**Hand-over after the visit to the rental firm**

They hire out robots to small machine shops, for loading lathes and mills. Units go to a new site every few weeks, get knocked about, and are repaired by the firm's own fitters. They want a seven-axis collaborative arm with a teach handle and a two-finger gripper, on its own rolling stand with a work table, control computer and operator's tablet. We would build 120 a year.

**Work**
- 16 kg on the tool face, gripper included; 900 mm reach from the first axis
- 1.5 m/s at full reach; repeats within 0.2 mm
- Every axis turns at least 300° each way; no cable outside the arm to snag on a machine door
- Gripper: parts up to 80 mm wide, 140 N
- Tool face to ISO 9409-1-50-4-M6

**Stand**
- Passes an 850 mm door; 200 kg at most, complete
- Work surface 850 to 1,000 mm high, with room for a 300 x 400 mm tray beside the tablet
- Takes their fixtures: M6 screws at 100 mm pitch, and 6 mm pins at the same pitch, set 50 mm off in both directions
- Must not tip if someone leans on the teach handle with 400 N, in any pose. Sites allow holes in the floor.

**Safety and surroundings**
- ISO 10218-1, beside people
- If the mains fails, neither arm nor part may drop; a trapped person must be freed without mains
- 230 V socket, 1,000 W at most
- Coolant mist and chips, up to 35 °C; arm to IP61, computer to IP30

**Repair**
- Electronics, sensors or brake of any joint changed on site without taking the arm apart

We are small-batch machine builders. Moulds must be plain two-part tools without moving cores, and two fitters do the whole build.

**Design reasoning**

**What the arm has to hold**

1. **Links of 420, 389 and 115 mm.** Shoulder to elbow, elbow to wrist and wrist to tool face add up to 924 mm. Neighbouring links stand beside each other, offset by 222, 168 and 112 mm, so the arm can fold past itself. With all offsets turned out, the reach is √(924² + 502²) = 1,052 mm.

2. **Gravity sets the torques.** 16 kg weighs 157 N. The third and fourth columns of figures add the arm's own weight and are estimates, still to be tested.

| Joint | Longest lever | Load alone | Load and arm | Arm, with 15 kg in the fingers | Drive, steady |
|---|---|---|---|---|---|
| 2 | 0.97 m | 152 N m | 253 | 270 | 280 |
| 3 | 0.58 m | 91 | 123 | 144 | 150 |
| 4 | 0.52 m | 81 | 111 | 132 | 150 |
| 5 | 0.16 m | 25 | 30 | 51 | 52 |
| 6 | 0.115 m | 18 | 21 | 46 | 52 |

Joint 1 stands upright, so weight puts no torque on it. Stopping the load in 0.5 s takes 16 x 1.05² x 4.2 = 74 N m of its 280. Joint 7 has 52 N m, enough for 16 kg held 0.33 m off its axis.

**Seven joints with a hole through the middle**

3. **Motor, gear and brake on one hollow axis.** At the wrist, a 50 mm motor beside a 70 mm gear would need 120 mm before any wall; in line, the housings are 91 to 93 mm wide. The harness runs through the centre and twists by a turn each way. Slip rings would put sliding contacts for 21 A and a camera signal into seven joints.

4. **Strain wave gears, 160:1.** A planetary gear with 3 arc minutes of play would let the tool move 0.00087 x 966 = 0.84 mm, against 0.2 mm allowed. Motors of 2.7, 1.46 and 0.54 N m give 2.7 x 160 x 0.65 = 280 N m, then 150 and, held by the gear's rating, 52 N m. Speeds are 120, 150 and 180°/s.

5. **Three drive sizes.** Large drives at all three wrist joints would add over 2 kg each and more than 40 N m at joint 2, which has 10 N m to spare at worst.

6. **Crossed roller bearings and friction shims.** One bearing per joint (60, 50 or 40 mm bore) takes thrust and tilt. Eight M6 screws on a 50 mm circle clamp the large output with about 16 kN each. Plain steel would hold 8 x 16 x 25 x 0.15 = 480 N m, less than the 647 N m peak, so diamond-coated shims lie in the joint.

7. **Brakes meant to slip before the gear suffers.** They hold 384, 256 and 80 N m at the joint: more than the steady ratings, less than the peaks of 647, 364 and 92 N m. But gear friction helps them against a blow on the arm: at 65% they slip at about 590, 394 and 123 N m, past the two smaller peaks. Either the gears' momentary limits allow this, which has to be looked up, or those brakes must be weaker.

**Getting in without stripping the arm**

8. **Each drive is a cartridge.** It is tested on the bench, slid into its housing from the back and screwed from the front. Board, encoder rings and brake sit at the rear, under a cover at joints 2 to 7. The brake slides on two flats, so it comes off without disturbing a bearing.

9. **Cast housings, moulded covers.** The shoulder cut from solid would start as a billet of some 17 kg. An A356 sand casting with walls from 3.6 mm needs machining only at its seats. The cover wraps over the side opposite the neck, which opens a straight way to the neck's screws. Covers are PC-ABS, and their posts taper along the mould's opening direction.

10. **Clamped tubes.** The upper arm is 6061 tube, 102 x 8 mm. Four M5 tie screws press it with about 43 kN, or 18 MPa. Joint 2's peak bends it by 647,000 / 51,500 = 12.6 MPa, so its ends never open.

**A stand that is light enough to roll**

11. **Anchored for work, loose only for moving.** With the arm upright the handle is 2.17 m above the floor, so 400 N gives 870 N m. Weight alone, on feet as wide as the 850 mm door, would need 870 / 0.425 = 2.05 kN, or 209 kg in all, over the 200 kg allowed. Instead, M8 floor anchors pass through four hollow levelling feet 466 mm apart. Each bears 870 / 0.466 / 2 = 0.93 kN before the stand's weight helps, against 4 kN.

12. **Iron foot, steel column, pocketed table.** The column is 127 mm square with 6 mm walls. The table is 730 x 902 x 32 mm, with its top at 914 mm. Solid it would weigh 57 kg; pockets leave a 6.5 mm skin, enough for M6 threads.

**Stopping, and where the energy goes**

13. **A resistor takes what the motors return.** The worst stop returns about 365 J (estimate). Capacitors between 48 and 60 V would need 2 x 365 / (60² − 48²) = 0.56 F. A 1.5 ohm resistor at 53 V takes 1.87 kW.

14. **Separate supply for the brakes.** No motor can feed it, so cutting it shuts every joint's brake. A latching button feeds brakes and gate drivers from the battery; two handle buttons then free a joint while its shorted motor slows it.

**The grip**

15. **Two racks on one pinion.** Each jaw moves 46 mm. 140 N on both racks at 9 mm radius takes 2.5 N m, and the gear motor gives 4. Its brake keeps the grip without current.

**Making, at 120 a year**
- Sand-cast: foot, base and base head in iron; table support and six housings in A356.
- Turned, with seats ground: hubs, gear cases, bearing plates and rotor shafts. Fits that centre the gear have 0.01 mm of play.
- Sheet, laser-cut and bent: computer case, tray, resistor shield and heat brackets.
- Sintered PA12: handle and grips, whose crossing holes no two-part mould could form.
- Bought: gears, motors, bearings, brakes, encoders, supplies, connectors, castors.

**Cables**
- Each harness length has plugs slim enough to pass the tubes: 10.5 x 5.5 mm through a 14 mm bore, 7.5 x 4 mm through 9.5 mm.
- Split rubber bushes line the holes; the camera's pair runs unbroken from handle to table.

**Order of assembly**
1. Foot, column, support, computer, table.
2. Cartridges on the bench.
3. First cartridge into the base head, base closed, plugged and bolted down through the table.
4. Outward from there: empty housing on the last hub (for joints 4 and 6 on a tube, which is bolted to that hub first), cartridge in, plugs, heat bracket at joints 2 to 4, cover.
5. Handle, tool flange, gripper, tablet.
6. Level, anchor, test earth bonds and brakes, run in.

**Check against the brief**
- 16 kg: to be tested. By the estimates above, each drive's steady torque is just enough, but joint 5 has only 1 N m left with a full load in the fingers, and joints 2 and 3 under a tenth. The parts have to be weighed to settle it; if joint 5 falls short, it needs a gear of higher rating.
- Reach: met, 1,052 mm.
- Speed: met by gearing, 2.09 rad/s x 0.97 m = 2.0 m/s.
- 0.2 mm repeatability: to be tested.
- Turning range: missed at joint 2 on this stand. Its drive turns 360° each way, but the elbow is 420 mm out and the table only 364 mm below, so the upper arm can't swing through straight down. The other six axes turn 360° each way, but joint 6 only with the grips turned across the forearm: they stand out 83 mm, and its side is 112 − 38 = 74 mm from their axis. The controller must turn joint 7 first. There are no hard stops; the controller counts turns. The base must grow by 420 − 364 = 56 mm plus the elbow's overhang and clearance; this loads the anchors more. Height alone isn't enough: even on a base 160 mm taller, with the elbow bent as drawn, the forearm would strike the base and the hand the table. Which bends of elbow and wrist let the arm through has to be worked out together with the height.
- No outside cable: met.
- Gripper: met, 92 mm and 140 N. Pads with a friction of 0.9 hold 250 N; oily or heavy parts need shaped fingers. Missed for oily parts, and coolant oils most parts here: notched fingers that carry a part by its shape must be standard. Notches for parts of 80 mm have to be worked out within the jaws' travel, and without longer fingers, since joint 5 has only 1 N m left; then they must be tested oily.
- Tool face and fixture grid: met, with four M6 on a 50 mm circle round a 31.5 mm recess; and M6 every 100 mm, with 6 mm pin holes set 50 mm off both ways.
- Door: met, 730 mm with the arm folded over the table.
- Mass: met, about 173 kg as drawn, without cables; to be weighed.
- Table height and tray room: met, 914 mm, with about 400 mm clear beside the tablet.
- 400 N on the handle: met when anchored. Loose, the stand may only be rolled with the arm folded and empty. Missed: nothing yet keeps the drives off while it is loose. Switches beside the anchors' nuts must do so; the wider wells, the switches' sealing and their leads to the safety relay have to be worked out, and so has the stand's tipping with the arm folded.
- ISO 10218-1: to be tested. For hand guiding it asks for an enabling switch and an emergency stop near the tool; the handle has only push buttons. It must get both, or the risk assessment must show what replaces them.
- Mains failure and rescue: to be tested.
- 230 V: met, the supplies take 100 to 240 V. 1,000 W: to be tested, since the controller has to plan within it.
- 35 °C: to be tested. The resistor may reach 180 °C in the hardest duty, and the wrist boards run close to their limit at steady full current; if they pass it, they need heat brackets like those at joints 2 to 4. Bare, the resistor would face the lid at 13 mm on one side and the drive supply at 12 mm on the other. It stands in a trough of 1 mm stainless sheet, whose sides keep its heat off both and let the air through from end to end; this has to be proved by test.
- Arm IP61: to be tested.
- Computer IP30: met, with no opening as wide as the 2.5 mm probe. The grille's 4.5 mm holes alone would admit it, so wire mesh with 2 mm openings lies behind them. The fan blows through ten slots of 2.2 mm; six of 4 mm would have 8% more area but let the probe in. The mesh leaves 64% of the grille's 5,600 mm², or 3,600, against 910 in the fan's slots; cooling has to be tested with both. The two keyholes by which the case hangs are 11 mm wide below their posts, and a PA12 cap glued inside closes each.
- Repair on site: to be tested at joints 2 to 7. Board, encoder rings and brake come out under the cover, but the camera's unbroken pair runs through their middle, so it must first be drawn back from behind the tool flange, with a cord tied on to pull it in again. The bushes' slots pass only the bare pair, so its plug is one that fitters can take off and refit: a pin releases the contacts, which clip in again. Whether the contacts pass the slots belongs to the test. Missed at joint 1, where the base must come off the table. It needs a sealed side door; room for tools and stiffness have to be worked out. Changing any gear means stripping the arm from the tool end.
- 120 a year, two fitters, plain moulds: processes chosen to suit; not costed. The fitters' hours per robot have yet to be worked out.

The model that follows doesn't have the taller base, the notched fingers, the anchors' switches or joint 1's side door, and we can't release it without them.

design.py (build123d, millimetres) builds the pieces and their assembly, and ends with product, the parts list, where each made piece names the folder of its shop programs. Its other words: bodies: what moves as one, the first standing still; joins: how the copies of a body hold; joints: a tree, each at 0 in the pose drawn; stops: copies that meet at the end of a range; couples: gears, screws, belts and cables; cables: drawn only; order: each copy with the way it comes from, and how far; show: about six seconds of the product at work; yearly: how many are made in a year; spec: the ratings, loads, sizes and flows of such a product; drives: what moves each axis; tools: tool points with their payload. Part 1 of 5:

FILE: design.py
"""Seven-axis collaborative arm for 16 kg, with teach handle and gripper, on its rolling stand."""

import math
from collections import defaultdict, namedtuple
from functools import cache
from types import SimpleNamespace as Sizes

from build123d import *


LOW = (Align.CENTER, Align.CENTER, Align.MIN)
UP, DOWN, RIGHT, LEFT, BACK, FRONT = (0, 0, 1), (0, 0, -1), (1, 0, 0), (-1, 0, 0), (0, 1, 0), (0, -1, 0)
PITCH = {2: 0.4, 2.5: 0.45, 3: 0.5, 4: 0.7, 5: 0.8, 6: 1, 8: 1.25, 10: 1.5, 12: 1.75, 16: 2}
FINE = {8: 1, 12: 1, 16: 1.5}  # pitch of connectors' threads
CLEAR = {2.5: 2.9, 3: 3.4, 4: 4.5, 5: 5.5, 6: 6.6, 8: 9, 10: 11}
HEAD = {2.5: (4.5, 2), 3: (5.5, 2.5), 4: (7, 3), 5: (8.5, 4), 6: (10, 5), 8: (13, 6), 10: (16, 8)}  # ISO 4762: head, key
LEAD = 0.4  # lead-in chamfer
SLIP = 0.04  # play of a pilot
TRUE = 0.01  # play of a ground seat that centres a gear: together they leave 0.03 of run-out at the wave generator and at the flexspline
NOSE_PLAY = 0.1  # play of a cartridge in its housing
BOND = 0.06  # play of a bonded seat
TUBE_GAP = 0.15  # bond line in a drawn tube
RETAINED, SNUG = 0.02, 0.011  # a ball bearing: play of an outer ring that is bonded, and interference of the inner one
WAVE_GAP, WAVE_FREE = 1, 1.8  # the room for the wave washer at a rotor's front bearing, and its free height
PINNED, DOWEL_LENGTHS = 0.02, {3: 8, 4: 8, 6: 10}  # a dowel: interference in one piece, and play in the other
DOWEL_PROUD = 3  # less than a joint's pilot is deep, so the pilot centres the pieces before the dowels meet their holes
RUNNING = 0.02  # play of an encoder ring or a pinion on its seat
SHIM, NIP = 0.15, 0.01  # a shim's thickness, and how far a fitted one nips its bearing ring

# Stand
SKIRT_Z, FOOT_WALL = 30, 7
FOOT_W, FOOT_L, FOOT_FRONT, RUNNER_W, RUNNER_TOP, RUNNER_KNEE, JACK_INSET = 597, 780, -504, 131, 120, 58, 68
RUNNER_X, RUNNER_Y = (FOOT_W - RUNNER_W) / 2, (FOOT_FRONT + JACK_INSET, FOOT_FRONT + FOOT_L - JACK_INSET)
RUNNER_PLANS = [(SKIRT_Z, RUNNER_W, 0, 48), (RUNNER_KNEE, 128, 1.5, 47), (83, 116, 14, 44), (102, 90, 29, 36), (115, 52, 45, 22), (RUNNER_TOP, 16, 60, 7)]  # height, width, inset of the ends, corner
HUB_R, HUB_TOP_R, HUB_Z = 156, 139, 195
WEB_PLAN, WEB_RIDGE, WEB_SLOPE, WEB_DRAFT, WEB_EDGE, FOOT_BLEND = [(-10, -148), (RUNNER_X, -253), (RUNNER_X, 237), (-10, 137)], 212, 28, 9, 24, 7
HOOD, HOOD_Y = (352, 136, 164, 36), (100, 212)  # arched hood at the foot's back: width below, width above, top, corner
CASTOR_Y, CASTOR_Z, WEIGHT_Y, WEIGHT_Z, WEIGHT = (-345, 115), 72, -120, 42, (70, 270, 30)  # castors, and the block under each runner
WELL_D, WELL_Z, JACK_Z, WELL_FLAT = 34, 100, 70, (52, 4)  # wells for the levelling feet's spanner, and the flat round each: diameter and depth
JACK_M, JACK_PAD, JACK_TOP = 16, 64, 110  # a levelling foot: thread, pad and height
ANCHOR_M = 8  # the feet are hollow, for the site's floor anchors
WELL_HOLE, WELL_HOLE_AT = (5, 8), (-21, -12)  # the small hole beside each well: diameter and depth, and its place
COLUMN_W, COLUMN_WALL, COLUMN_R, COLUMN_Z = 127, 6, 12, (HUB_Z + 10, 720)
COLUMN_HOLE_GAP, COLUMN_HOLE_PITCH, COLUMN_HOLE_Z = 82, 104, 272
FLANGE_D, FLANGE_T, FLANGE_PCD, FLANGE_BORE = 228, 10, 200, 70
TABLE_W, TABLE_L, TABLE_T, TABLE_Z, TABLE_FRONT, TABLE_R = 730, 902, 32, 914, -700, 32
TABLE_SKIN, TABLE_GRID, TABLE_EDGE, TABLE_EDGE_HOLES = 6.5, 100, 1, 20  # a last row of threads runs along the front and each side
SUPPORT_R, SUPPORT_Z, SUPPORT_WALL, SUPPORT_FLOOR = 130, COLUMN_Z[1] + FLANGE_T, 8, 14
RIB_X, RIB_ANGLE, RIB_W, RIB_DEPTHS = 56, 20, 40, [(60, 146), (230, 120), (430, 78), (625, 28)]  # along the rib, and its depth there
COLLAR_R, COLLAR_T, COLLAR_Y, COLLAR_BLEND, COLLAR_SCREW_R = 190, 7, -95, (10, 24), 153  # the flange round the support's top: its front edge, and its blend's width and height
TIE_Y, TIE_W, TIE_DEPTH = -375, 26, 38  # the bar that ties the ribs
TABLE_RIBS_X, TABLE_RIBS_Y, TABLE_RIB, TABLE_RIM = (-125, 125), (-575, TIE_Y, -175, 0), 22, 14
CASE_GAP = 20  # between the column and the computer
CASE_X, CASE_Y, CASE_Z, CASE_T, CASE_LIP, PANEL_T, PANEL_LIP = (COLUMN_W / 2 + CASE_GAP, COLUMN_W / 2 + CASE_GAP + 100), (-205, 165), (286, 602), 1.2, 14, 2, 20
TRAY_X, TRAY_Y, TRAY_T, TRAY_LIP = (76, 190), (-209, 169), 2, 21
TABLET_AT, TABLET_TURN, TABLET_LEAN = (-170, -488), 26, 12
TABLET_W, TABLET_H, TABLET_T, SCREEN, SCREEN_Z, STOP_AT = 292, 238, 22, (252, 158), 142, (80, 44)

# Arm: base, and the turn of each output in its housing
BASE_D, BASE_FLANGE, BASE_PCD, BASE_SEAM = 184, (250, 10), 220, 119
BASE_WALL, BASE_LEDGE, BASE_CORE_SHIFT = 7.5, (130, 27), 3  # the ledge under the seam: bore and height; the head's core lies toward the cartridge
BASE_TURN, BASE_OFFSET, BASE_CONE, BASE_TOP, BASE_NECK_D = 20, 16, (183, 230), 246, 134
BASE_BAND = 12  # the head is milled round for this height over the seam
BASE_SCREW_R, BASE_SCREW_ANGLES = 79, (22, 65, 108, -22, -65, -108)
VENT_AT, SOCKET_AT = (-39, 147), (-4, 62)  # angle from the bulge, height over the table
BASE_EARTH = (-74, 0, BASE_SEAM - BASE_LEDGE[1])  # the arm's earth screw, under the ledge
VENT_DEPTH, BASE_DOWELS = 11, (84, 114)  # the dowels: radius, and angle to each side
POSE = (-5, -33.7, -85.6, -94, 146.4, -89.1, 0)
ZERO = (BASE_TURN - 180, 180, 0, 180, 0, 180, -90)
UPPER_ARM = Sizes(d=102, wall=8, length=420, head_pcd=66, head_bore=52, m=5, screw=16, plug=25, tie_r=36)  # wall, end rings and tie screws
FOREARM = Sizes(d=76, wall=5, length=389, head_pcd=52, head_bore=41, m=4, screw=14, plug=25, tie_r=27)  # wall, end rings and tie screws
TIE_M, TIE_THREAD = 5, 10  # four tie screws clamp each tube between its rings
BAND = 6  # bright band at each tube's far end


def drive(**sizes):
    """The sizes of one joint cartridge, with its stations along z, inward from the housing's front face."""
    s = Sizes(**sizes)
    s.z_disc = s.wall + s.bearing[2]
    s.z_cup = s.z_disc + s.disc + 2 * SHIM
    s.z_hub = s.z_cup + s.boss_t - 1
    s.z_tube = s.z_hub - s.tube_seat
    s.z_spline = s.z_cup + s.cup
    s.z_plate = s.z_spline + s.spline_w
    s.z_washer = s.z_plate + s.pilot_h + 1
    s.z_front_ball = s.z_washer + WAVE_GAP
    s.z_motor = s.z_plate + s.plate
    s.z_coils = s.z_motor + 2
    s.z_stack = s.z_coils + (s.coils - s.stack) / 2
    s.z_rear_ball = s.z_coils + s.coils + 1
    s.z_brake = s.z_rear_ball + s.ball[2] + 1
    s.z_board = s.z_brake + s.brake_foot + s.standoff
    s.z_output_ring = s.z_board - READER[2] - READ_GAP - RING_T
    s.z_motor_ring = s.z_output_ring - READ_GAP - RING_T
    s.z_post = s.z_board + BOARD_T + s.post
    return s


BOARD_T = 1.6
RING_T, RING_SCREW, RING_SCREWS_AT, READER, READ_GAP = 3.5, (2, 4), (45, 135), (3.6, 7, 2), 0.5  # an encoder ring: thickness, and its set screws; a read head, and its gap
CIRCLIP = Sizes(t=1.2, groove=23.9, slot=1.3, back=3, lug=4.4, lug_w=4, hole=2, gap=4.2, play=0.05)  # DIN 471 25 x 1.2, and its end play behind the rear rotor bearing
REAR = dict(ball=(25, 37, 7), ball_name="6805", circlip=True, washer=(32.6, 36.6, 0.4), waves=4, preload=60, seat=22, tight=0.04, flats=22.5, ring_bore=22, shaft_bore=18, tube=(16, 14), tube_stock=17, tube_seat=25, tube_seal=(24, 4), brake=(71, 16), brake_foot=3, post_r=36, post_m=3, standoff=24,
            post=8, board_d=82, ring_d=(44, 30), plate=6, pilot_h=2, rear="Arm", pins=(0, 90, 180), lead=5, lead_r=32, cable=6, plug=(10.5, 5.5, 10.5), plug_r=24.5, plug_pin=2.2, plug_a=25,
            motor_plug=(14, 19, 6.5), motor_plug_a=30, peak_a=40, phase_pitch=6, motor_at=45, out_at=-115)
LARGE = drive(name="Large", bearing=(60, 90, 13), wall=8, nose=105, nose_pcd=97.5, nose_m=4, nose_n=12, nose_screw=16, nose_pin=4, hub=72, hub_out=7, seal=(82, 5), seam=8, disc=21.5,
              gear=40, cup=28.6, spline=135, spline_w=17, pilot=110, spline_pcd=120, spline_m=6, spline_n=12, spline_screw=40, case_flange=13, pitch_d=101.6,
              boss=64, boss_bore=32, boss_t=8.5, boss_pcd=50, boss_m=6, boss_screw=40, link_pcd=50, link_m=6, link_floor=10, link_screw=20, spot=16, dowel=6, dowel_r=30.5,
              stator=85, stack=26, coils=36, gap_d=63, rotor_bore=51, barrel=94, motor_flange=6, motor_nm=2.7, rpm=3200, rated=280, peak=647, brake_name="Arm", brake_nm=2.4,
              grams=dict(spline=850, cup=340, wave=480, stator=515, rotor=216, bearing=300), **REAR)
MEDIUM = drive(name="Medium", bearing=(50, 80, 13), wall=7, nose=94, nose_pcd=87, nose_m=3, nose_n=12, nose_screw=14, nose_pin=3, hub=62, hub_out=6, seal=(72, 5), seam=7, disc=8,
               gear=32, cup=23.8, spline=110, spline_w=14, pilot=90, spline_pcd=100, spline_m=5, spline_n=12, spline_screw=35, case_flange=11, pitch_d=81.3,
               boss=52, boss_bore=26, boss_t=7, boss_pcd=40, boss_m=5, boss_screw=25, link_pcd=40, link_m=5, link_floor=8, link_screw=16, spot=14, dowel=4, dowel_r=27,
               stator=70, stack=21, coils=29, gap_d=51, rotor_bore=40, barrel=82, motor_flange=5, motor_nm=1.46, rpm=4000, rated=150, peak=364, brake_name="Elbow", brake_nm=1.6,
               grams=dict(spline=445, cup=178, wave=250, stator=298, rotor=128, bearing=270), **REAR)
SMALL = drive(name="Small", bearing=(40, 65, 10), wall=5, nose=76, nose_pcd=70.5, nose_m=2.5, nose_n=8, nose_screw=10, nose_pin=3, hub=50, hub_out=5.5, seal=(58, 4), seam=7, disc=4,
              gear=20, cup=21.3, spline=70, spline_w=7.5, pilot=55, spline_pcd=62, spline_m=3, spline_n=12, spline_screw=20, case_flange=0, pitch_d=50.8,
              boss=32, boss_bore=16, boss_t=4, boss_pcd=24, boss_m=3, boss_screw=12, link_pcd=32, link_m=4, link_floor=7, link_screw=14, spot=10, dowel=3, dowel_r=21.5,
              stator=50, stack=18, coils=25, gap_d=35, rotor_bore=26, barrel=55, motor_flange=3, motor_nm=0.54, rpm=4800, rated=52, peak=92, brake_name="Wrist", brake_nm=0.5,
              grams=dict(spline=130, cup=56, wave=78, stator=136, rotor=54, bearing=160),
              ball=(15, 24, 5), ball_name="6802", circlip=False, washer=(20.2, 23.6, 0.3), waves=3, preload=28, seat=14, tight=0.025, flats=13.7, ring_bore=13.5, shaft_bore=12, tube=(11, 9.5), tube_stock=11.5, tube_seat=18, tube_seal=(17, 4), brake=(47, 10.5), brake_foot=2, post_r=23.5, post_m=2.5, standoff=19,
              post=7, board_d=56, ring_d=(34, 22), plate=4, pilot_h=1.5, rear="Wrist", pins=(0,), lead=3, lead_r=22.5, cable=4.5, plug=(7.5, 4, 7.5), plug_r=15.5, plug_pin=1.6, plug_a=15,
              motor_plug=(9, 13.5, 5.2), motor_plug_a=15, peak_a=14, phase_pitch=4.3, motor_at=135, out_at=180)
DRIVES = (LARGE, LARGE, MEDIUM, MEDIUM, SMALL, SMALL, SMALL)
RATIO = 160
LINK_PLUG, LINK_CABLE, LEAD_PLUG = (7, 4.5, 6), 3, (4.6, 9, 5)  # the harness's thin wires: their plug and their bundle; a brake's plug
PAIR_D = 2  # the camera's shielded pair, which lies beside the harness

# Housings: z runs inward from the front face, x toward the neck. A row is (z, crown, belly, half width, lean of the section).
# neck_z: where the neck's axis crosses; neck_x: the neck's end; reach: to the front face of the joint before; lid: where the cover starts, and its edge under the crown
SHELL, COVER_GAP, FOAM = 3.6, 1.4, 2  # the gap squeezes a foam strip by 30%
SHOULDER = Sizes(name="Shoulder", drive=LARGE, on=LARGE, neck_z=123, neck_d=134, reach=118, neck_x=110, spigot=90, full=2.8, dome=31, lid=(84, 22), blend=14,
                 rows=[(0, 54, 54, 54, 0), (8, 57, 58, 57, 0), (32, 65, 74, 65.5, 0), (60, 75, 93, 74.8, 0), (105, 74.4, 100, 74.6, 0.16), (148, 73.7, 102, 74.2, 0.38), (176, 73.1, 102, 73.8, 0.5)])
UPPER = Sizes(name="Upper arm", drive=MEDIUM, on=LARGE, neck_z=88, neck_d=108, reach=99, neck_x=91, spigot=90, full=2.4, dome=25, lid=(54, 17), blend=14,
              rows=[(0, 51, 51, 51, 0), (8, 52, 54, 52.5, 0), (24, 56.5, 67, 57.5, 0), (40, 62.5, 80, 63, 0), (75, 62, 87, 62.5, 0.1), (112, 61.5, 88, 62, 0.28), (140, 61, 88, 61.5, 0.38)])
ELBOW = Sizes(name="Elbow", drive=MEDIUM, on=UPPER_ARM, neck_z=107, neck_d=102, reach=84, neck_x=84, full=2.5, dome=24, lid=(66, 20), blend=14,
              rows=[(0, 49, 49, 49, 0), (7, 54, 54, 54, 0), (20, 58, 60, 58, 0), (42, 62.9, 68, 63.4, 0), (80, 62.3, 77, 62.8, 0.05), (130, 61.5, 80, 62, 0.14), (163, 60.9, 80, 61.4, 0.2)])
LOWER = Sizes(name="Forearm", drive=SMALL, on=MEDIUM, neck_z=55, neck_d=77, reach=61, neck_x=48.5, spigot=70, full=2.2, dome=18, lid=(28, 13), blend=6,
              rows=[(0, 39, 39, 39, 0), (5, 42, 42, 42, 0), (18, 46.2, 45, 46.6, 0), (35, 46, 45.6, 46.4, 0.02), (70, 45.4, 46.5, 45.8, 0.1), (106, 44.8, 46.5, 45.2, 0.16)])
WRIST = Sizes(name="Wrist", drive=SMALL, on=FOREARM, neck_z=52, neck_d=76, reach=56, neck_x=56, full=2.3, dome=18, lid=(21, 16), blend=9,
              rows=[(0, 39, 39, 39, 0), (5, 42, 42, 42, 0), (13, 45.6, 45.6, 45.6, 0), (35, 45.2, 48, 45.2, 0.04), (75, 44.5, 52, 44.5, 0.16), (112, 43.7, 52, 43.7, 0.3)])
HAND = Sizes(name="Hand", drive=SMALL, on=SMALL, neck_z=59, neck_d=78, reach=60, neck_x=53, spigot=64, full=2.3, dome=18, lid=(24, 13), blend=9,
             rows=[(0, 39, 39, 39, 0), (5, 42, 42, 42, 0), (14, 45.6, 45.6, 45.6, 0), (35, 45.2, 47, 45.2, 0.04), (75, 44.5, 51, 44.5, 0.18), (114, 43.7, 52, 43.7, 0.34)])
HOUSINGS = (SHOULDER, UPPER, ELBOW, LOWER, WRIST, HAND)
NOSE_POCKET, NECK_STEP = 4, 4  # depth of the cartridge's and of the hub's pilot
NOSE_SUNK = 2  # the cartridge's screws lie this deep in the front face, which keeps their heads 1 off the turning link
COVER_PIN, COVER_SEAT, COVER_PINS_AT = 5.5, (6, 4), (40, 110, -110, -40)  # pins on a cover, their seats in the housing's rim, and their angles from the neck

# Handle and gripper: z from the last joint's front face, x along the grips
CORE_D, CORE_BORE, HANDLE_D, HANDLE_Z = 60, 44, 77, (-45, -SMALL.seam)
GRIP_X, GRIP_W, GRIP_H, TENON = (34, 83), 52, 37, (72, 32, 24)
CAMERA_W, CAMERA_H, CAMERA_Y, CAMERA_TILT = 104, 25, -66, 25
TOOL_Z, TOOL_D, TOOL_PCD, TOOL_RECESS, TOOL_PIN, TOOL_SCREW_PCD = -56, 63, 50, 31.5, 6, 52  # ISO 9409-1-50-4-M6
NECK_FLANGE, NECK_D, NECK_WAIST, NECK_FOOT, NECK_Z, NECK_BORE, SCALLOP = (69, 8), 47, 43, 68, -172, 32, (14, 19, 30)
GUIDE, RACK_Y, RACK, STEM_W, RACK_Z = (100, 50, 21), 14, (54, 12, 7), 5, -186
GUIDE_RIB, GUIDE_END_HOLE = (22, 2), (4, 4)  # the rib along the guide's top; the small opening under it in each end is drilled round
JAW_TRAVEL, JAW_OPEN, FINGER, FINGER_Z = 46, 16, (14, 30, 48), -257
FINGER_PAD = 1  # rubber on the gripping face
PINION_TEETH, MODULE, GRIP_MOTOR, GRIP_SHAFT, MOTOR_PCD = 18, 1, (30, 100), 8, 26
IN_AT, BRAKE_AT, READERS_AT = 0, -135, (90, 90, 270)  # where plugs and read heads sit round a drive board

# A bracket leads the heat of each bridge that bears the arm's weight into its housing's wall
TRANSISTOR, BRIDGE_ROWS, BRIDGE_PAD = (6, 5, 1), (34.6, 27.2), (16, 20)  # the radii of the high and the low side's row, and the soft pad over both
SINK_T, SINK_GAP, SINK_SCREWS, SINK_SLIDE = 3, 2, (31, 28), 1.5  # the gap under it; its screws: radius and distance; how far it slides each way to meet the cast wall
SINK_X, SINK_Y, SINK_LEG, WALL_PAD, WALL_GAP = 5.5, (7.5, 36.5), (26, 27), (24, 20, 3), 2.7  # its edges over the board; its leg: width and height; the pad on the leg, and the gap that squeezes it
SINK_WALLS = {"Shoulder": 98.2, "Upper arm": 84.4, "Elbow": 76.3}  # from the axis to the inside of the belly
SPACER, SPACER_HOLE = 5.5, 4.2


# Features that many pieces share

Holes = namedtuple("Holes", "at along d depth kind lead", defaults=["plain", 0])  # kind: plain, ream, tap, tap through, tap fine, spot; lead: a chamfer at the mouth


def ring_of(pcd, count, z, start=0):
    return [(pcd / 2 * math.cos(a), pcd / 2 * math.sin(a), z) for a in (math.radians(start + k * 360 / count) for k in range(count))]


def polar(r, angle, z=0):
    return (r * math.cos(math.radians(angle)), r * math.sin(math.radians(angle)), z)


def facing(at, along):
    return Location(Plane(at, z_dir=along))


def broken(corners):
    """A closed outline in which each corner (r, z, size) is chamfered."""
    outline = []
    for before, here, after in zip(corners[-1:] + corners, corners, corners[1:] + corners[:1]):
        for other in (before, after) if len(here) > 2 else ():
            share = here[2] / math.dist(here[:2], other[:2])
            outline.append((here[0] + (other[0] - here[0]) * share, here[1] + (other[1] - here[1]) * share))
        outline += [here] if len(here) == 2 else []
    return outline


def spun(corners):
    """An outline (r, z) revolved about z."""
    with BuildPart(mode=Mode.PRIVATE) as body:
        with BuildSketch(Plane.XZ):
            with BuildLine():
                Polyline(*broken(corners), close=True)
            make_face()
        revolve(axis=Axis.Z)
    return body.part


def sleeve(bore, d, z0, z1, edge=0):
    return [(r / 2, z, edge) if edge and r else (r / 2, z) for r, z in ((bore, z0), (d, z0), (d, z1), (bore, z1))]


def bores(groups):
    """The room that groups of holes take. A blind thread has its core hole three pitches deeper."""
    rooms = []
    for g in groups:
        outline = sleeve(0, g.d, 0, g.depth)
        if g.kind == "tap":
            core, floor = (g.d - PITCH[g.d]) / 2, g.depth + 3 * PITCH[g.d]
            outline[3:] = [(core, g.depth), (core, floor), (0, floor)]
        if g.lead:
            outline[1:2] = [(g.d / 2 + g.lead, 0), (g.d / 2, g.lead)]
        room = spun(outline)
        rooms += [facing(at, g.along) * room for at in g.at]
    return rooms


def dowel_holes(d, at, along, pressed, proud=DOWEL_PROUD):
    if pressed:
        return Holes(at, along, round(d - PINNED, 2), DOWEL_LENGTHS[d] - proud + 0.5, "ream")
    return Holes(at, along, round(d + PINNED, 2), proud + 1, "ream", LEAD)


def turned(corners, groups=()):
    with BuildPart() as piece:
        add(spun(corners))
        for group in groups:
            add(bores([group]), mode=Mode.SUBTRACT)
    return piece.part


def block(x, y, z, r=0, about=Axis.Z):
    """A box between the limits x, y and z, whose edges along one axis are rounded."""
    with BuildPart(mode=Mode.PRIVATE) as box:
        with Locations((sum(x) / 2, sum(y) / 2, sum(z) / 2)):
            Box(abs(x[1] - x[0]), abs(y[1] - y[0]), abs(z[1] - z[0]))
        if r:
            fillet(box.edges().filter_by(about) if about else box.edges(), r)
    return box.part


def both(size):
    return (-size / 2, size / 2)


def rod(d, at, along, length, end_d=None):
    return Solid.make_cone(d / 2, end_d / 2, length, Plane(at, z_dir=along)) if end_d else Solid.make_cylinder(d / 2, length, Plane(at, z_dir=along))


# Joint housings and their covers, cut from one skin each


def even(rows, count):
    """Rows at even steps, on curves that pass through the given ones and never overshoot them."""
    steps = [math.hypot(b[0] - a[0], max(abs(v - u) for u, v in zip(a[1:4], b[1:4]))) ** 0.7 for a, b in zip(rows, rows[1:])]
    rates = [[(v - u) / h for u, v in zip(a, b)] for a, b, h in zip(rows, rows[1:], steps)]
    slopes = [rates[0], *([2 * p * q / (p + q) if p * q > 0 else 0 for p, q in zip(a, b)] for a, b in zip(rates, rates[1:])), rates[-1]]
    out = []
    for i in range(count):
        s, k = i * sum(steps) / (count - 1), 0
        while k < len(steps) - 1 and s > steps[k]:
            s, k = s - steps[k], k + 1
        t, h = s / steps[k], steps[k]
        out.append([(1 + 2 * t) * (1 - t) ** 2 * a + t * (1 - t) ** 2 * h * p + t * t * (3 - 2 * t) * b + t * t * (t - 1) * h * q for a, b, p, q in zip(rows[k], rows[k + 1], slopes[k], slopes[k + 1])])
    return out


def on_egg(angle, z, crown, belly, half, lean, power):
    """A point of a section, at an angle from the neck."""
    c, s, _ = polar(1, angle)
    grow = (abs(c) ** power + abs(s) ** power) ** (-1 / power) if c > 0 else 1
    x = c * grow * (belly if c > 0 else crown)
    return x, s * grow * half, z + lean * x


def egg(*row):
    """A section: round over the crown, fuller under the belly, on a plane that leans back toward the neck."""
    return Wire([Edge.make_spline([Vector(on_egg(180 - 18 * k, *row)) for k in range(20)], periodic=True, parameters=list(range(21)))])


def barrel(h, wall=0.0):
    """The housing's body without its neck, or the room inside it."""
    rows = [(z, crown - wall, belly - wall * (1.25 if 0 < k < 4 else 1), half - wall, lean, 2 + (h.full - 2) * min(z / h.neck_z, 1)) for k, (z, crown, belly, half, lean) in enumerate(h.rows)]
    z, crown, belly, half, lean, power = rows[-1]
    depth = h.dome - wall * math.hypot(1, lean)
    rows += [(z + depth * (1 - f**4.2) ** (1 / 2.2), crown * f, belly * f, half * f, lean, power) for f in (0.98, 0.925, 0.82, 0.64, 0.4, 0.15)]
    return Solid.make_loft([egg(*row) for row in even(rows, 24)])


def on_neck(h):
    """The neck's frame: z runs toward the joint before, from this housing's axis."""
    return Location(Plane((0, 0, h.neck_z), x_dir=DOWN, z_dir=RIGHT))


def neck_stations(h):
    """Along the neck: the face that is bolted down, the screws' seat, and the end of the spigot."""
    if h.on in (UPPER_ARM, FOREARM):
        return h.reach, h.reach - 8, h.reach + NECK_STEP
    return h.reach - h.on.hub_out, h.reach - h.on.hub_out - h.on.link_floor, h.reach - h.on.hub_out + NECK_STEP


def neck_bore(h):
    return 16 if h.drive is SMALL else 22


def foot_ring_bore(t):
    return 22 if t is UPPER_ARM else 16


def skin(h):
    if not hasattr(h, "skin"):
        with BuildPart(mode=Mode.PRIVATE) as outside:
            add(barrel(h))
            add(on_neck(h) * Rot(0, 0, 180) * rod(h.neck_d, (0, 0, 8), UP, h.neck_x - 8))
            fillet(outside.edges(Select.NEW), h.blend)
        h.skin = outside.part
    return h.skin


def nose_funnel(s):
    """All that lies behind the front wall, where a cast cone leads the cartridge into its pilot."""
    r, z = s.nose / 2, s.wall + NOSE_POCKET
    return spun([(0, z - 1), (r - 1, z - 1), (r + 1, z + 1), (150, z + 1), (150, 300), (0, 300)])


def room(h):
    """Its neck ends flat, 2 short of the screws' seat, so that every spot face cleans up."""
    if not hasattr(h, "room"):
        floor = neck_stations(h)[1] - 2
        with BuildPart(mode=Mode.PRIVATE) as inside:
            add(barrel(h, SHELL))
            add(nose_funnel(h.drive), mode=Mode.INTERSECT)
            neck = rod(h.neck_d - 2 * SHELL - 2, (0, 0, 10), UP, floor - 10)
            add(on_neck(h) * Rot(0, 0, 180) * neck.fillet(2.5, [neck.edges().sort_by(Axis.Z)[-1]]))
            if h is UPPER:  # its belly bulges past that floor, so the screws get a pad
                add(on_neck(h) * rod(h.on.link_pcd + h.on.spot + 4, (0, 0, floor), UP, 10, h.on.link_pcd + h.on.spot + 24), mode=Mode.SUBTRACT)
        h.room = inside.part
    return h.room


def lid_room(h, inset=0.0):
    """All that lies on the cover's side of the seam, which runs along the crown and down behind the neck."""
    z, _, belly, _, lean = h.rows[-1]
    start, edge, behind = h.lid[0] + inset, h.lid[1] - max(row[1] for row in h.rows) - inset, z - 1 + inset
    with BuildPart(mode=Mode.PRIVATE) as cut:
        with BuildSketch(Plane.XZ) as side:
            Polygon((edge - 40, start - 6), (edge, start), (edge + 4, behind + lean * (edge + 4)), (belly + 40, behind + lean * (belly + 40)), (belly + 40, 2 * z), (edge - 40, 2 * z), align=None)
            fillet(side.vertices().sort_by_distance((edge, start, 0))[0], 8 - inset)
            fillet(side.vertices().sort_by_distance((edge, behind + lean * edge, 0))[0], 0.4 * -edge + inset)
        extrude(amount=100, both=True)
    return cut.part


def front_outline(s):
    """The front wall's bores: the seal's seat, and the pilot for the cartridge behind it."""
    seal, nose = s.seal[0] / 2, s.nose / 2
    return [(0, 0), (seal + LEAD, 0), (seal, LEAD), (seal, s.wall), (nose, s.wall), (nose, s.wall + NOSE_POCKET + 1), (0, s.wall + NOSE_POCKET + 1)]


def nose_sunk(h):
    """The elbow's screws stand proud: its nose cone sits on their heads."""
    return 0 if h is ELBOW else NOSE_SUNK


def front_holes(s, sunk=NOSE_SUNK):
    """For the cartridge's screws, for the dowels that clock it and share its torque, and for the screws' heads."""
    screws = Holes(ring_of(s.nose_pcd, s.nose_n, 0, 180 / s.nose_n), UP, CLEAR[s.nose_m], s.wall)
    heads = [Holes(screws.at, UP, HEAD[s.nose_m][0] + 0.5, sunk, "spot")] if sunk else []
    return [screws, dowel_holes(s.nose_pin, nose_pins(s, 0), UP, False)._replace(depth=s.wall + 0.5, lead=0), *heads]


def nose_pins(s, z):
    return [polar(s.nose_pcd / 2, angle, z) for angle in s.pins]


def hub_pins(s, z):
    """Their pattern is the same from either side of the face."""
    return [polar(s.dowel_r, angle - s.pins[-1] / 2, z) for angle in s.pins]


def link_holes(s, face, along, depth):
    """Screw holes and dowel holes of a piece that is bolted on an output hub."""
    return [Holes(ring_of(s.link_pcd, 8, face, 22.5), along, CLEAR[s.link_m], depth), dowel_holes(s.dowel, hub_pins(s, face), along, False)]


def neck_holes(h):
    """In the neck's frame: the holes drilled from outside, and the spot faces inside."""
    face, seat, end = neck_stations(h)
    way = Holes([(0, 0, end)], DOWN, neck_bore(h), end - seat + 3)
    if h.on in (UPPER_ARM, FOREARM):
        spots = Holes(ring_of(h.on.head_pcd, 8, seat - 3, 22.5), UP, 14 if h.on.m == 5 else 9, 3, "spot")
        return [way, Holes(ring_of(h.on.head_pcd, 8, face, 22.5), DOWN, CLEAR[h.on.m], face - seat), dowel_holes(4, [(h.on.head_pcd / 2, 0, face)], DOWN, False)], spots
    return [way, *link_holes(h.on, face, DOWN, face - seat)], Holes(ring_of(h.on.link_pcd, 8, seat - 3, 22.5), UP, h.on.spot, 3, "spot")


def spigot_outline(h):
    face, _, end = neck_stations(h)
    if h.on in (UPPER_ARM, FOREARM):
        return [(0, face - 1), ((h.on.head_bore - SLIP) / 2, face - 1), ((h.on.head_bore - SLIP) / 2, end, LEAD), (0, end)]
    pilot, spigot = (h.on.hub + SLIP) / 2, (h.spigot - BOND) / 2
    return [(0, h.neck_x - 1), (spigot, h.neck_x - 1), (spigot, end, LEAD), (pilot, end, LEAD), (pilot, face), (0, face)] if face > h.neck_x - 1 else None


def cover_seats(h):
    """The floors of the seats for a cover's pins, which are milled half into the rim from inside."""
    z, *sizes, lean = h.rows[-1]
    return [tuple(round(v, 1) for v in on_egg(angle, z - 1 - COVER_SEAT[1], *(size - SHELL - 1.3 for size in sizes), lean, h.full)) for angle in COVER_PINS_AT]


def cover_seat_rooms(h):
    return [rod(COVER_SEAT[0], at, UP, 3 * COVER_SEAT[1]) for at in cover_seats(h)]


def housing(h):
    outside, spots = neck_holes(h)
    with BuildPart() as casting:
        add(skin(h))
        add(on_neck(h) * spun(spigot_outline(h)))
        add(room(h), mode=Mode.SUBTRACT)
        add(lid_room(h), mode=Mode.SUBTRACT)
        add(spun(front_outline(h.drive)), mode=Mode.SUBTRACT)
        add(bores(front_holes(h.drive, nose_sunk(h))), mode=Mode.SUBTRACT)
        add(cover_seat_rooms(h), mode=Mode.SUBTRACT)
        add([on_neck(h) * b for b in bores(outside)], mode=Mode.SUBTRACT)
        add([on_neck(h) * b for b in bores([spots])], mode=Mode.SUBTRACT)
    return casting.part


def cover_posts(h):
    """The bosses that reach down to the standoffs, and the wells and holes in them; and the pins, which pass a push on the cover into the housing."""
    s, taper = h.drive, 160 * math.tan(math.radians(1))
    well, posts = HEAD[s.post_m][0] + (2 if s is SMALL else 5), [(0, y, s.z_post) for y in both(2 * s.post_r)]
    wells = [(0, 0), (CLEAR[s.post_m] / 2, 0), (CLEAR[s.post_m] / 2, 3), (well / 2, 3), ((well + taper) / 2, 83), (0, 83)]
    pin = spun([(0, 0), (COVER_PIN / 2, 0, LEAD), (COVER_PIN / 2 + 0.4, 40), (0, 40)])
    return [rod(well + 4.4, at, UP, 80, well + 4.4 + taper) for at in posts] + [Pos(*at) * pin for at in cover_seats(h)], [Pos(*at) * spun(wells) for at in posts]


def shell(h):
    if not hasattr(h, "shell"):
        h.shell = barrel(h).cut(barrel(h, SHELL))
    return h.shell


def cover(h):
    bosses, wells = cover_posts(h)
    with BuildPart(mode=Mode.PRIVATE) as posts:
        add(bosses)
        add(barrel(h, SHELL / 2), mode=Mode.INTERSECT)
    with BuildPart() as lid:
        add(shell(h))
        add(lid_room(h, COVER_GAP), mode=Mode.INTERSECT)
        add(posts.part)
        add(wells, mode=Mode.SUBTRACT)
    return lid.part


def gasket(h):
    """A foam strip on the cover's rim, at its free thickness"""
    with BuildPart() as strip:
        add(lid_room(h, COVER_GAP - FOAM))
        add(lid_room(h, COVER_GAP), mode=Mode.SUBTRACT)
        add(shell(h), mode=Mode.INTERSECT)
        add(cover_seat_rooms(h), mode=Mode.SUBTRACT)
    return strip.part


# Base, tubes and seam rings


def base_screws(z):
    return [polar(BASE_SCREW_R, angle, z) for angle in BASE_SCREW_ANGLES]


def base_dowels(z):
    return [polar(BASE_DOWELS[0], angle, z) for angle in both(2 * BASE_DOWELS[1])]


def base_outline():
    r, (flange, t), top, (bore, ledge) = BASE_D / 2, BASE_FLANGE, BASE_SEAM, BASE_LEDGE
    return [(r - BASE_WALL + 1, 0, 1), (flange / 2, 0, 1), (flange / 2, t, 1), (r, t), (r, top, 0.5), (bore / 2, top, 1), (bore / 2, top - ledge, 1), (r - BASE_WALL, top - ledge), (r - BASE_WALL, t + 4)]


def base_holes():
    r, t = BASE_D / 2, BASE_FLANGE[1]
    socket, inward = polar(r, SOCKET_AT[0], SOCKET_AT[1]), polar(-1, SOCKET_AT[0])
    return [Holes(ring_of(BASE_PCD, 6, t, 30), DOWN, CLEAR[10], t), Holes(base_screws(BASE_SEAM), DOWN, CLEAR[6], BASE_LEDGE[1]), Holes([socket], inward, 16, BASE_WALL + 1, "tap fine"),
            Holes([BASE_EARTH], UP, 4, 8.5, "tap"), dowel_holes(4, base_dowels(BASE_SEAM), DOWN, True)._replace(d=4 - PINNED / 2)]  # grey iron bears less interference


def make_base():
    with BuildPart() as base:
        add(turned(base_outline(), base_holes()))
        add([rod(22.4, (x, y, z), DOWN, 6.2, 10) for x, y, z in base_holes()[0].at], mode=Mode.SUBTRACT)  # countersinks for ISO 10642 M10
    return base.part


def base_head_body(wall=0.0, below=0.0, above=0.0):
    """The base's upper half from the seam up, or the room in it: a drum that leans in to the first joint's seam."""
    r, neck, (low, high) = BASE_D / 2 - wall, BASE_NECK_D / 2 - wall, BASE_CONE
    top, shift = BASE_TOP - LARGE.wall * bool(wall) + above, -BASE_CORE_SHIFT * bool(wall)
    with BuildPart(mode=Mode.PRIVATE) as body:
        for x, z, radius in ((shift, BASE_SEAM - below, r), (shift, BASE_SEAM + BASE_BAND, r), (shift, low, r - 1.2), (-BASE_OFFSET, high - wall / 4, neck + 0.4), (-BASE_OFFSET, top, neck)):
            with BuildSketch(Plane.XY.offset(z)):
                with Locations((x, 0)):
                    Circle(radius)
        loft(ruled=True)
    return body.part


def base_head_room(below=1.0):
    with BuildPart(mode=Mode.PRIVATE) as inside:
        add(base_head_body(BASE_WALL, below))
        add(IN_BASE * nose_funnel(LARGE), mode=Mode.INTERSECT)
        boss = spun([(0, -below - 1), (13, -below - 1), (13, 22), (1, 40), (0, 40)])
        add([Pos(*polar(BASE_SCREW_R + 7, angle, BASE_SEAM)) * boss for angle in BASE_SCREW_ANGLES], mode=Mode.SUBTRACT)
        add(rod(22, polar(BASE_D / 2 - VENT_DEPTH, *VENT_AT), polar(1, VENT_AT[0]), VENT_DEPTH, 28), mode=Mode.SUBTRACT)
    return inside.part


IN_BASE = Pos(-BASE_OFFSET, 0, BASE_TOP) * Rot(180, 0, 0)


def base_head_holes():
    return [Holes(base_screws(BASE_SEAM), UP, 6, 15, "tap"), Holes([polar(BASE_D / 2, *VENT_AT)], polar(-1, VENT_AT[0]), 16, VENT_DEPTH, "tap fine"), dowel_holes(4, base_dowels(BASE_SEAM), UP, False)]


def make_base_head():
    with BuildPart() as head:
        add(base_head_body())
        add(base_head_room(), mode=Mode.SUBTRACT)
        add([IN_BASE * cut for cut in (spun(front_outline(LARGE)), *bores(front_holes(LARGE)))], mode=Mode.SUBTRACT)
        add(bores(base_head_holes()), mode=Mode.SUBTRACT)
    return head.part


def skirt(s, d):
    """The underside of a seam ring: a skirt that hides the cartridge's screws, 0.5 off the front face."""
    inner = (s.nose_pcd + HEAD[s.nose_m][0]) / 2 + 0.4
    return [(inner, s.hub_out - NECK_STEP), (inner, 0.5), (d / 2, 0.5, 0.3)]


def seam_ring_outline(h):
    s = h.on
    if h is LOWER:
        return sleeve(h.spigot, h.neck_d, h.reach - h.neck_x - BAND, h.reach - h.neck_x, 0.3)
    return [(h.spigot / 2, s.hub_out - NECK_STEP, 0.3), *skirt(s, h.neck_d), (h.neck_d / 2, s.seam, 0.3), (h.spigot / 2, s.seam, 0.3)]


def make_elbow_nose():
    """A cone that hides the elbow cartridge's screws; it sits on their heads, and the next link keeps it there."""
    s = MEDIUM
    with BuildPart() as nose:
        add(spun([(LOWER.spigot / 2 + 1, 0), (ELBOW.rows[0][1], 0), (ELBOW.rows[0][1] - 1.5, 4), (LOWER.neck_d / 2 + 2, 6), (LOWER.spigot / 2 + 1, 6)]))
        with PolarLocations(s.nose_pcd / 2, s.nose_n, 180 / s.nose_n):
            Cylinder(HEAD[s.nose_m][0] / 2 + 0.3, s.nose_m + 0.3, align=LOW, mode=Mode.SUBTRACT)
    return nose.part


def tube_span(t):
    s, before, after = (MEDIUM, UPPER, ELBOW) if t is UPPER_ARM else (SMALL, LOWER, WRIST)
    return s, s.seam, t.length - before.neck_z - after.reach - BAND


def tube_outline(t):
    """A drawn tube. A ring is bonded into each end, and four tie screws from ring to ring keep it in compression under any load."""
    _, start, end = tube_span(t)
    return sleeve(t.d - 2 * t.wall, t.d, 0, end - start)


def ties(t, z):
    return ring_of(2 * t.tie_r, 4, z, 45)


def tie_length(t):
    _, start, end = tube_span(t)
    return end - start - t.plug + TIE_THREAD


def foot_ring_outline(t):
    s = tube_span(t)[0]
    plug, seat, pilot = t.d / 2 - t.wall - TUBE_GAP, s.hub_out + s.link_floor, (s.hub + SLIP) / 2
    return [(foot_ring_bore(t) / 2, s.hub_out, 1), (pilot, s.hub_out), (pilot, s.hub_out - NECK_STEP, LEAD), *skirt(s, max(t.d, 78)), (max(t.d, 78) / 2, s.seam, 0.3), (plug, s.seam), (plug, s.seam + t.plug, 1), (t.tie_r - TIE_M, s.seam + t.plug), (t.tie_r - TIE_M, seat), (foot_ring_bore(t) / 2, seat, 1)]


def foot_ring_holes(t):
    s = tube_span(t)[0]
    return [*link_holes(s, s.hub_out, UP, s.link_floor), Holes(ties(t, s.seam + t.plug), DOWN, TIE_M, TIE_THREAD + 2, "tap")]


def head_ring_outline(t):
    plug = t.d / 2 - t.wall - TUBE_GAP
    return [(t.head_bore / 2, -t.plug, 1), (plug, -t.plug, 1), (plug, 0), (t.d / 2, 0, 0.3), (t.d / 2, BAND, 0.3), (t.head_bore / 2, BAND, LEAD)]


def head_ring_holes(t):
    return [Holes(ring_of(t.head_pcd, 8, BAND, 22.5), DOWN, t.m, 2 * t.m + 1, "tap"), dowel_holes(4, [(t.head_pcd / 2, 0, BAND)], DOWN, True),
            Holes(ties(t, BAND), DOWN, CLEAR[TIE_M], BAND + t.plug), Holes(ties(t, BAND), DOWN, HEAD[TIE_M][0] + 1, BAND, "spot")]




def gear_case_lip(s):
    """The radius of the lip behind the main bearing's outer ring."""
    return s.pilot / 2 if s is SMALL else (s.bearing[0] + s.bearing[1]) / 4 + 1.25


def gear_case_bores(s):
    """Ground true to each other, as (diameter, from, to): the main bearing's seat and the circular spline's pilot."""
    floor = s.z_disc + SHIM
    return [(s.bearing[1], s.wall, floor), (s.pilot, floor if s is SMALL else s.z_spline - 3, s.z_spline)]


def gear_case_outline(s, stock=0.0):
    """stock is what turning leaves on the ground faces."""
    (seat, floor), (pilot, _) = [(d / 2 - stock, end) for d, _, end in gear_case_bores(s)]
    ring, cup, nose, lead = gear_case_lip(s), s.pitch_d / 2 + 1.2, (s.nose - NOSE_PLAY) / 2, LEAD + stock
    front = [(seat, s.wall, lead), (nose, s.wall, 0.6)]
    if s is SMALL:
        return [*front, (nose, s.z_disc + 2), (s.spline / 2, s.z_disc + 5), (s.spline / 2, s.z_spline, LEAD), (pilot, s.z_spline, lead), (pilot, floor), (seat, floor)]
    waist, flange = cup + 3.5, s.z_spline - s.case_flange
    step = [(nose, s.z_cup - 9), (waist, s.z_cup - 5)] if waist > nose else [(nose, s.z_disc + 3), (waist, s.z_disc + 5)]
    return [*front, *step, (waist, flange), (s.spline / 2, flange, 1.5), (s.spline / 2, s.z_spline, LEAD), (pilot, s.z_spline, lead), (pilot, s.z_spline - 3), (cup, s.z_spline - 3),
            (cup, s.z_cup - 1), (ring, s.z_cup - 1), (ring, floor), (seat, floor)]


def gear_case_holes(s):
    spline = Holes(ring_of(s.spline_pcd, s.spline_n, s.z_spline, 180 / s.spline_n), DOWN, s.spline_m, s.case_flange or 8, "tap through" if s.case_flange else "tap")
    return [Holes(ring_of(s.nose_pcd, s.nose_n, s.wall, 180 / s.nose_n), UP, s.nose_m, s.nose_screw - s.wall + 1.5, "tap"), spline, dowel_holes(s.nose_pin, nose_pins(s, s.wall), UP, True)]


def hub_seats(s):
    """The ground seats, as (diameter, from, to): the seal's land, the main bearing's journal and the flexspline's spigot."""
    return [(s.hub, -s.hub_out, s.wall), (s.bearing[0] - TRUE, s.wall, s.z_disc), (s.boss_bore - TRUE, s.z_disc, s.z_hub)]

def hub_outline(s, stock=0.0):
    (land, _), (journal, seat), (spigot, _) = [(d / 2 + stock, end) for d, _, end in hub_seats(s)]
    tube, way, lead = (s.tube[0] + 0.03) / 2, s.tube[1] / 2, LEAD + stock
    return [(way, -s.hub_out, 0.8), (land, -s.hub_out, lead), (land, s.wall, lead), (journal, s.wall), (journal, seat, lead), (spigot, seat), (spigot, s.z_hub, lead), (tube, s.z_hub, LEAD),
            (tube, s.z_tube), (way, s.z_tube)]


def hub_holes(s):
    return [Holes(ring_of(s.link_pcd, 8, -s.hub_out, 22.5), UP, s.link_m, s.link_screw - s.link_floor + 2, "tap"), dowel_holes(s.dowel, hub_pins(s, -s.hub_out), UP, True),
            Holes(ring_of(s.boss_pcd, 8, s.z_disc), DOWN, s.boss_m, s.boss_screw - s.boss_t - s.disc + 1.2, "tap")]


def clamp_disc_outline(s):
    return sleeve(s.boss_bore + SLIP, s.hub - 1, s.z_disc + SHIM, s.z_cup - SHIM, 0.3)


def clamp_disc_holes(s):
    return [Holes(ring_of(s.boss_pcd, 8, s.z_cup - SHIM), DOWN, CLEAR[s.boss_m], s.disc)]


def spline_holes(s, z, depth):
    return Holes(ring_of(s.spline_pcd, s.spline_n, z, 180 / s.spline_n), UP, CLEAR[s.spline_m], depth)


def bearing_plate_seats(s):
    """Ground true to each other, as (diameter, from, to): the motor housing's spigot; and two bores, the circular spline's pilot and the seat in which the front bearing slides."""
    return [(s.stator + BOND - TRUE, s.z_motor, s.z_motor + 1.5)], [(s.pilot, s.z_plate, s.z_plate + s.pilot_h), (s.ball[1] + TRUE, s.z_washer, s.z_front_ball + s.ball[2])]


def bearing_plate_outline(s, stock=0.0):
    [(d, _, step)], inside = bearing_plate_seats(s)
    (pilot, floor), (seat, back) = [(bore / 2 - stock, end) for bore, _, end in inside]
    spigot, lip, boss, lead = d / 2 + stock, s.washer[0] / 2 - 0.4, s.ball[1] / 2 + 3, LEAD + stock
    return [(lip, floor), (pilot, floor), (pilot, s.z_plate, lead), (s.spline / 2, s.z_plate, LEAD), (s.spline / 2, s.z_motor, LEAD), (spigot, s.z_motor),
            (spigot, step, lead), (boss, step), (boss, back, LEAD), (seat, back, lead), (seat, s.z_washer), (lip, s.z_washer)]


def bearing_plate_holes(s):
    return [spline_holes(s, s.z_plate, s.plate)]


def motor_housing_outline(s):
    bore, seat, shoulder, flange = (s.stator + BOND) / 2, (s.ball[1] + RETAINED) / 2, s.z_stack + s.stack, s.z_motor + s.motor_flange
    return [(bore, s.z_motor, LEAD), (s.spline / 2, s.z_motor, LEAD), (s.spline / 2, flange, LEAD), (s.barrel / 2, flange), (s.barrel / 2, s.z_brake, LEAD), (seat - 1.2, s.z_brake), (seat - 1.2, s.z_brake - 1),
            (seat, s.z_brake - 1), (seat, s.z_rear_ball, LEAD), (s.stator / 2 - 1, s.z_rear_ball), (s.stator / 2 - 1, shoulder), (bore, shoulder)]


def motor_housing_holes(s):
    wall = s.z_brake - s.z_rear_ball
    return [spline_holes(s, s.z_motor, s.motor_flange), Holes(ring_of(2 * s.post_r, 4, s.z_brake), DOWN, s.post_m, wall - 1 if s is not LARGE else wall, "tap" if s is not LARGE else "tap through"),
            Holes([polar(s.lead_r, s.motor_at, s.z_brake)], DOWN, s.lead + 1, wall + 1)]


def circlip_groove(s):
    """As (diameter, from, to). The circlip takes the gear's pull on the rotor into the rear bearing; at the wrist the ring's press fit is enough."""
    back = s.z_rear_ball + s.ball[2] + CIRCLIP.play + CIRCLIP.t
    return CIRCLIP.groove, back - CIRCLIP.slot, back


def rotor_shaft_seats(s):
    """The ground seats, as (diameter, from, to): wave generator, both ball bearings, the brake's hub, and the encoder ring, whose shoulder ends the brake's seat."""
    ball, (front, back) = s.ball[0] + SNUG, circlip_groove(s)[1:] if s.circlip else (s.z_brake, s.z_brake)
    return [(s.seat + s.tight, s.z_spline, s.z_plate), (ball, s.z_plate, s.z_front_ball + s.ball[2]), (ball, s.z_rear_ball, front), (s.ball[0] - BOND, back, s.z_motor_ring),
            (s.ring_bore - RUNNING, s.z_motor_ring, s.z_motor_ring + RING_T)]


def rotor_shaft_outline(s, stock=0.0):
    (seat, start, _), (ball, _, z1), (_, _, z3), (hub, _, step), (ring, _, end) = [(d / 2 + stock, z0, z1) for d, z0, z1 in rotor_shaft_seats(s)]
    bore, drum, collar, z2, lead = s.shaft_bore / 2, (s.rotor_bore - BOND) / 2, s.ball[0] / 2 + 1.3, s.z_stack + s.stack, (0.1 if s is SMALL else 0.3) + stock
    return [(bore, start), (seat, start, 0.3 + stock), (seat, s.z_plate), (ball, s.z_plate, lead), (ball, z1), (collar, z1), (collar, s.z_stack), (drum, s.z_stack, LEAD), (drum, z2), (drum + 1.5, z2),
            (drum + 1.5, z2 + 2, LEAD), (collar, z2 + 2), (collar, s.z_rear_ball), (ball, s.z_rear_ball), (ball, z3), (hub, z3 + 0.3), (hub, step, lead), (ring, step), (ring, end, 0.2 + stock), (bore, end)]


def shaft_flats(s):
    return s.flats - BOND


def rotor_shaft(s):
    """The brake's hub slips on over two flats, so nothing is pressed on through the bearings."""
    with BuildPart() as shaft:
        add(spun(rotor_shaft_outline(s)))
        if s.circlip:
            floor, front, back = circlip_groove(s)
            add(spun(sleeve(floor, s.ball[1], front, back)), mode=Mode.SUBTRACT)
        with BuildSketch(Plane.XY.offset(s.z_brake)):
            Rectangle(2 * s.flats, 2 * s.flats)
            Rectangle(2 * s.flats, shaft_flats(s), mode=Mode.SUBTRACT)
        extrude(amount=s.z_motor_ring - s.z_brake, mode=Mode.SUBTRACT)
    return shaft.part


def cable_tube_seats(s):
    """Ground, as (diameter, from, to): the length for the hub and the inner seal, and the one for the encoder ring and the bush. The collar between them stops the ring."""
    return [(s.tube[0], s.z_tube, s.z_output_ring - 5), (s.tube[0], s.z_output_ring, s.z_board + 1)]


def cable_tube_outline(s):
    """Its mouths are countersunk, so that they don't chafe the harness."""
    (d, start, front), (_, back, end) = cable_tube_seats(s)
    r, collar, bore = d / 2, s.tube_stock / 2, s.tube[1] / 2
    return [(bore, start, LEAD), (r, start), (r, front), (collar, front), (collar, back), (r, back), (r, end), (bore, end, LEAD)]


def board_hole(s):
    return s.tube[0] + 2


def board(d, hole, screws, m):
    with BuildPart() as bare:
        with BuildSketch():
            Circle(d / 2)
            Circle(hole / 2, mode=Mode.SUBTRACT)
            with Locations(*screws):
                Circle(m / 2 + 0.1, mode=Mode.SUBTRACT)
        extrude(amount=BOARD_T)
    return bare.part


def on_bridge(out, across, z=0):
    """A place on an arm drive board, measured along its bridge's columns and across them."""
    return tuple((Rot(0, 0, MEDIUM.motor_at) * Pos(out, across, z)).position)


def spacer_places(s, z=0):
    return [] if s is SMALL else [on_bridge(SINK_SCREWS[0], across, z) for across in both(SINK_SCREWS[1])]


def drive_board(s):
    """The pins of both power plugs go through it, and so do the spacers for the heat bracket."""
    with BuildPart() as bare:
        add(board(s.board_d, board_hole(s), ring_of(2 * s.post_r, 4, 0), s.post_m))
        for angle in (IN_AT, s.out_at):
            with Locations(Rot(0, 0, angle) * Pos(*plug_places(s, angle)[0])):
                with GridLocations(s.plug[0] / 2, 0, 2, 1):
                    Cylinder(s.plug_pin / 2, BOARD_T, align=LOW, mode=Mode.SUBTRACT)
        for at in spacer_places(s):
            add(rod(SPACER_HOLE, at, UP, BOARD_T), mode=Mode.SUBTRACT)
    return bare.part


def harness_side(s):
    """How far from the axis the harness rises to a board."""
    return max(s.plug_r + s.plug[0] / 2 + 3.1 * s.cable, s.barrel / 2 + s.cable / 2 + 1.5)


def sink_face(h):
    return SINK_WALLS[h.name] - WALL_GAP


def sink_outline(h):
    """Corners (x, y, radius) of the bracket's flat, clockwise from its bend: it passes the harness and covers the bridge."""
    bend, leg, (near, far) = sink_face(h) - 2 * SINK_T, SINK_LEG[0] / 2, SINK_Y
    turn, inner = harness_side(h.drive) + h.drive.cable / 2 + 2 * SINK_SLIDE, 23.5
    return [(bend, -leg, 0), (turn, -leg, 2), (turn, near, 3), (inner, near, 2), (SINK_X, inner + near - SINK_X, 2), (SINK_X, far, 2), (bend - 12, far, 2), (bend, leg, 0)]


def heat_bracket(h):
    corners = sink_outline(h)
    with BuildPart() as bracket:
        with BuildSketch() as flat:
            Polygon(*[corner[:2] for corner in corners[::-1]], align=None)
            for x, y, r in filter(lambda corner: corner[2], corners):
                fillet(flat.vertices().sort_by_distance((x, y, 0))[0], r)
            with Locations(*spacer_places(h.drive)):
                SlotCenterToCenter(2 * SINK_SLIDE, CLEAR[3], mode=Mode.SUBTRACT)
        extrude(amount=SINK_T)
        add(flange((*corners[0][:2], 0), RIGHT, BACK, *SINK_LEG, SINK_T))
    return bracket.part




def circular_spline(s):
    teeth, pilot, z0, z1 = s.pitch_d / 2 + 0.1, (s.pilot - TRUE) / 2, s.z_spline, s.z_plate
    return turned([(teeth, z0 - s.pilot_h), (pilot, z0 - s.pilot_h, 0.3), (pilot, z0), (s.spline / 2, z0, 0.6), (s.spline / 2, z1, 0.6), (pilot, z1), (pilot, z1 + s.pilot_h - 0.2, 0.3), (teeth, z1 + s.pilot_h - 0.2)],
                  [spline_holes(s, z0, s.spline_w)])


def flexspline(s):
    r, t, z = s.pitch_d / 2 - 0.3, s.pitch_d / 90, s.z_cup
    return turned([(s.boss_bore / 2, z), (s.boss / 2, z), (s.boss / 2, z + 0.5), (r - 0.5, z + 0.5, 2), (r - 0.5, s.z_spline - 1), (r, s.z_spline), (r, s.z_plate), (r - 0.5 - t, s.z_plate), (r - 0.5 - t, z + 0.5 + t, 1.5),
                   (s.boss / 2, z + 0.5 + t), (s.boss / 2, z + s.boss_t), (s.boss_bore / 2, z + s.boss_t)], [Holes(ring_of(s.boss_pcd, 8, z), UP, CLEAR[s.boss_m], s.boss_t)])


def friction_shim(s):
    """One lies between the hub's face and the clamp disc, one between the disc and the flexspline, so that the output's eight screws carry the gear's peak torque."""
    return turned(sleeve(s.boss_bore + 0.4, s.bearing[0] - 1, 0, SHIM), [Holes(ring_of(s.boss_pcd, 8, 0), UP, CLEAR[s.boss_m], SHIM)])


def ring_shim_sizes(s, outer):
    return (2 * gear_case_lip(s), s.bearing[1] - 0.2) if outer else (s.bearing[0], s.hub - 1)


def ring_shim(s, outer):
    """Behind each ring of the main bearing: picked from a set to suit the ring's measured width, so that it nips the ring and leaves the screws' force to the friction faces."""
    return turned(sleeve(*ring_shim_sizes(s, outer), 0, SHIM + NIP))


def wave_generator(s):
    """The collar at its front holds the seal that runs on the cable tube."""
    r, race, z0, z1 = s.pitch_d * (0.5 - 1 / 90) - 0.9, 0.41 * s.pitch_d, s.z_spline, s.z_plate
    seal, mouth = s.tube_seal[0] / 2, z0 - s.tube_seal[1] - 0.5
    return turned([(s.seat / 2, z0), (seal, z0), (seal, mouth, LEAD), (seal + 2.5, mouth, LEAD), (seal + 2.5, z0), (r, z0, LEAD), (r, z1), (race + 1.5, z1), (race + 1.5, z1 - 2), (race - 1.5, z1 - 2),
                   (race - 1.5, z1), (s.seat / 2, z1)])


def stator(s):
    gap, core, coil, z0, z1 = s.gap_d / 2, s.stator / 2, s.stator / 2 - 2.2, s.z_stack, s.z_stack + s.stack
    return turned([(gap + 1, s.z_coils, 1), (coil, s.z_coils, 1), (coil, z0), (core, z0), (core, z1), (coil, z1), (coil, s.z_coils + s.coils, 1), (gap + 1, s.z_coils + s.coils, 1), (gap + 1, z1), (gap, z1), (gap, z0), (gap + 1, z0)])


def rotor(s):
    return turned(sleeve(s.rotor_bore, s.gap_d - 1.2, s.z_stack, s.z_stack + s.stack, 0.3))


def race(sizes, outer, share):
    """One ring of a bearing (bore, outside, width); the inner one takes this share of the section."""
    bore, d, width = sizes
    between = bore + share * (d - bore)
    return turned(sleeve(between + 0.1, d, 0, width, 0.3) if outer else sleeve(bore, between, 0, width, 0.3))


def wave_washer(s):
    """It presses the front bearing's outer ring toward the rear one, which is bonded and locates the rotor."""
    bore, d, t = s.washer
    swing = (WAVE_GAP + 0.2 - t) / 2
    edge = lambda across: Edge.make_spline([polar(across / 2, a, swing * (1 + math.cos(math.radians(s.waves * a)))) for a in range(0, 360, 5)], periodic=True)
    with BuildPart() as washer:
        extrude(Face.make_surface_from_curves(edge(bore), edge(d)), amount=t, dir=UP)
    return washer.part


def lip_seal(shaft, seat, w):
    hub, d = shaft / 2, seat / 2
    return turned([(hub + 0.8, 0), (d, 0, 0.3), (d, w), (d - 1.2, w), (d - 1.2, 1.2), (hub + 1.6, 1.2), (hub + 1.2, w), (hub, w - 0.6), (hub, w - 1.2)])


def tube_bush(s):
    """The cable tube's rear bearing. It sits in the drive board, and so keeps the output encoder's ring central under its read heads."""
    bore, seat = (s.tube[0] + SLIP) / 2, (board_hole(s) - BOND) / 2
    return turned([(bore, -1, 0.3), (seat + 0.5, -1), (seat + 0.5, 0), (seat, 0), (seat, BOARD_T), (bore, BOARD_T)])


def brake_body(s):
    """Its magnet is notched for the four posts and for both leads."""
    (d, h), disc, foot, rim, bore = s.brake, brake_disc_r(s), s.brake_foot, s.post_r + 3.5, brake_hub_r(s) + 0.5
    notch = lambda r, angle, width, z: Rot(0, 0, angle) * block((r - width / 2, rim + width), both(width), (z, h), width / 2 - 0.1)
    with BuildPart() as brake:
        add(spun([(disc - 0.3, 0), (rim, 0), (rim, foot), (d / 2, foot), (d / 2, h, 0.6), (bore, h), (bore, 3.1), (disc + 0.3, 3.1), (disc + 0.3, 0.9), (disc - 0.3, 0.9)]))
        add([notch(s.post_r, angle, 2 * s.post_m + 3, foot) for angle in range(0, 360, 90)], mode=Mode.SUBTRACT)
        add([notch(s.lead_r + 0.4 * s.lead, s.motor_at, 1.8 * s.lead + 1, 0), notch(s.lead_r, BRAKE_AT, s.lead + 1, foot)], mode=Mode.SUBTRACT)
        add(bores([Holes(ring_of(2 * s.post_r, 4, 0), UP, CLEAR[s.post_m], foot)]), mode=Mode.SUBTRACT)
    return brake.part


def brake_disc_r(s):
    return s.lead_r - s.lead / 2 - 3
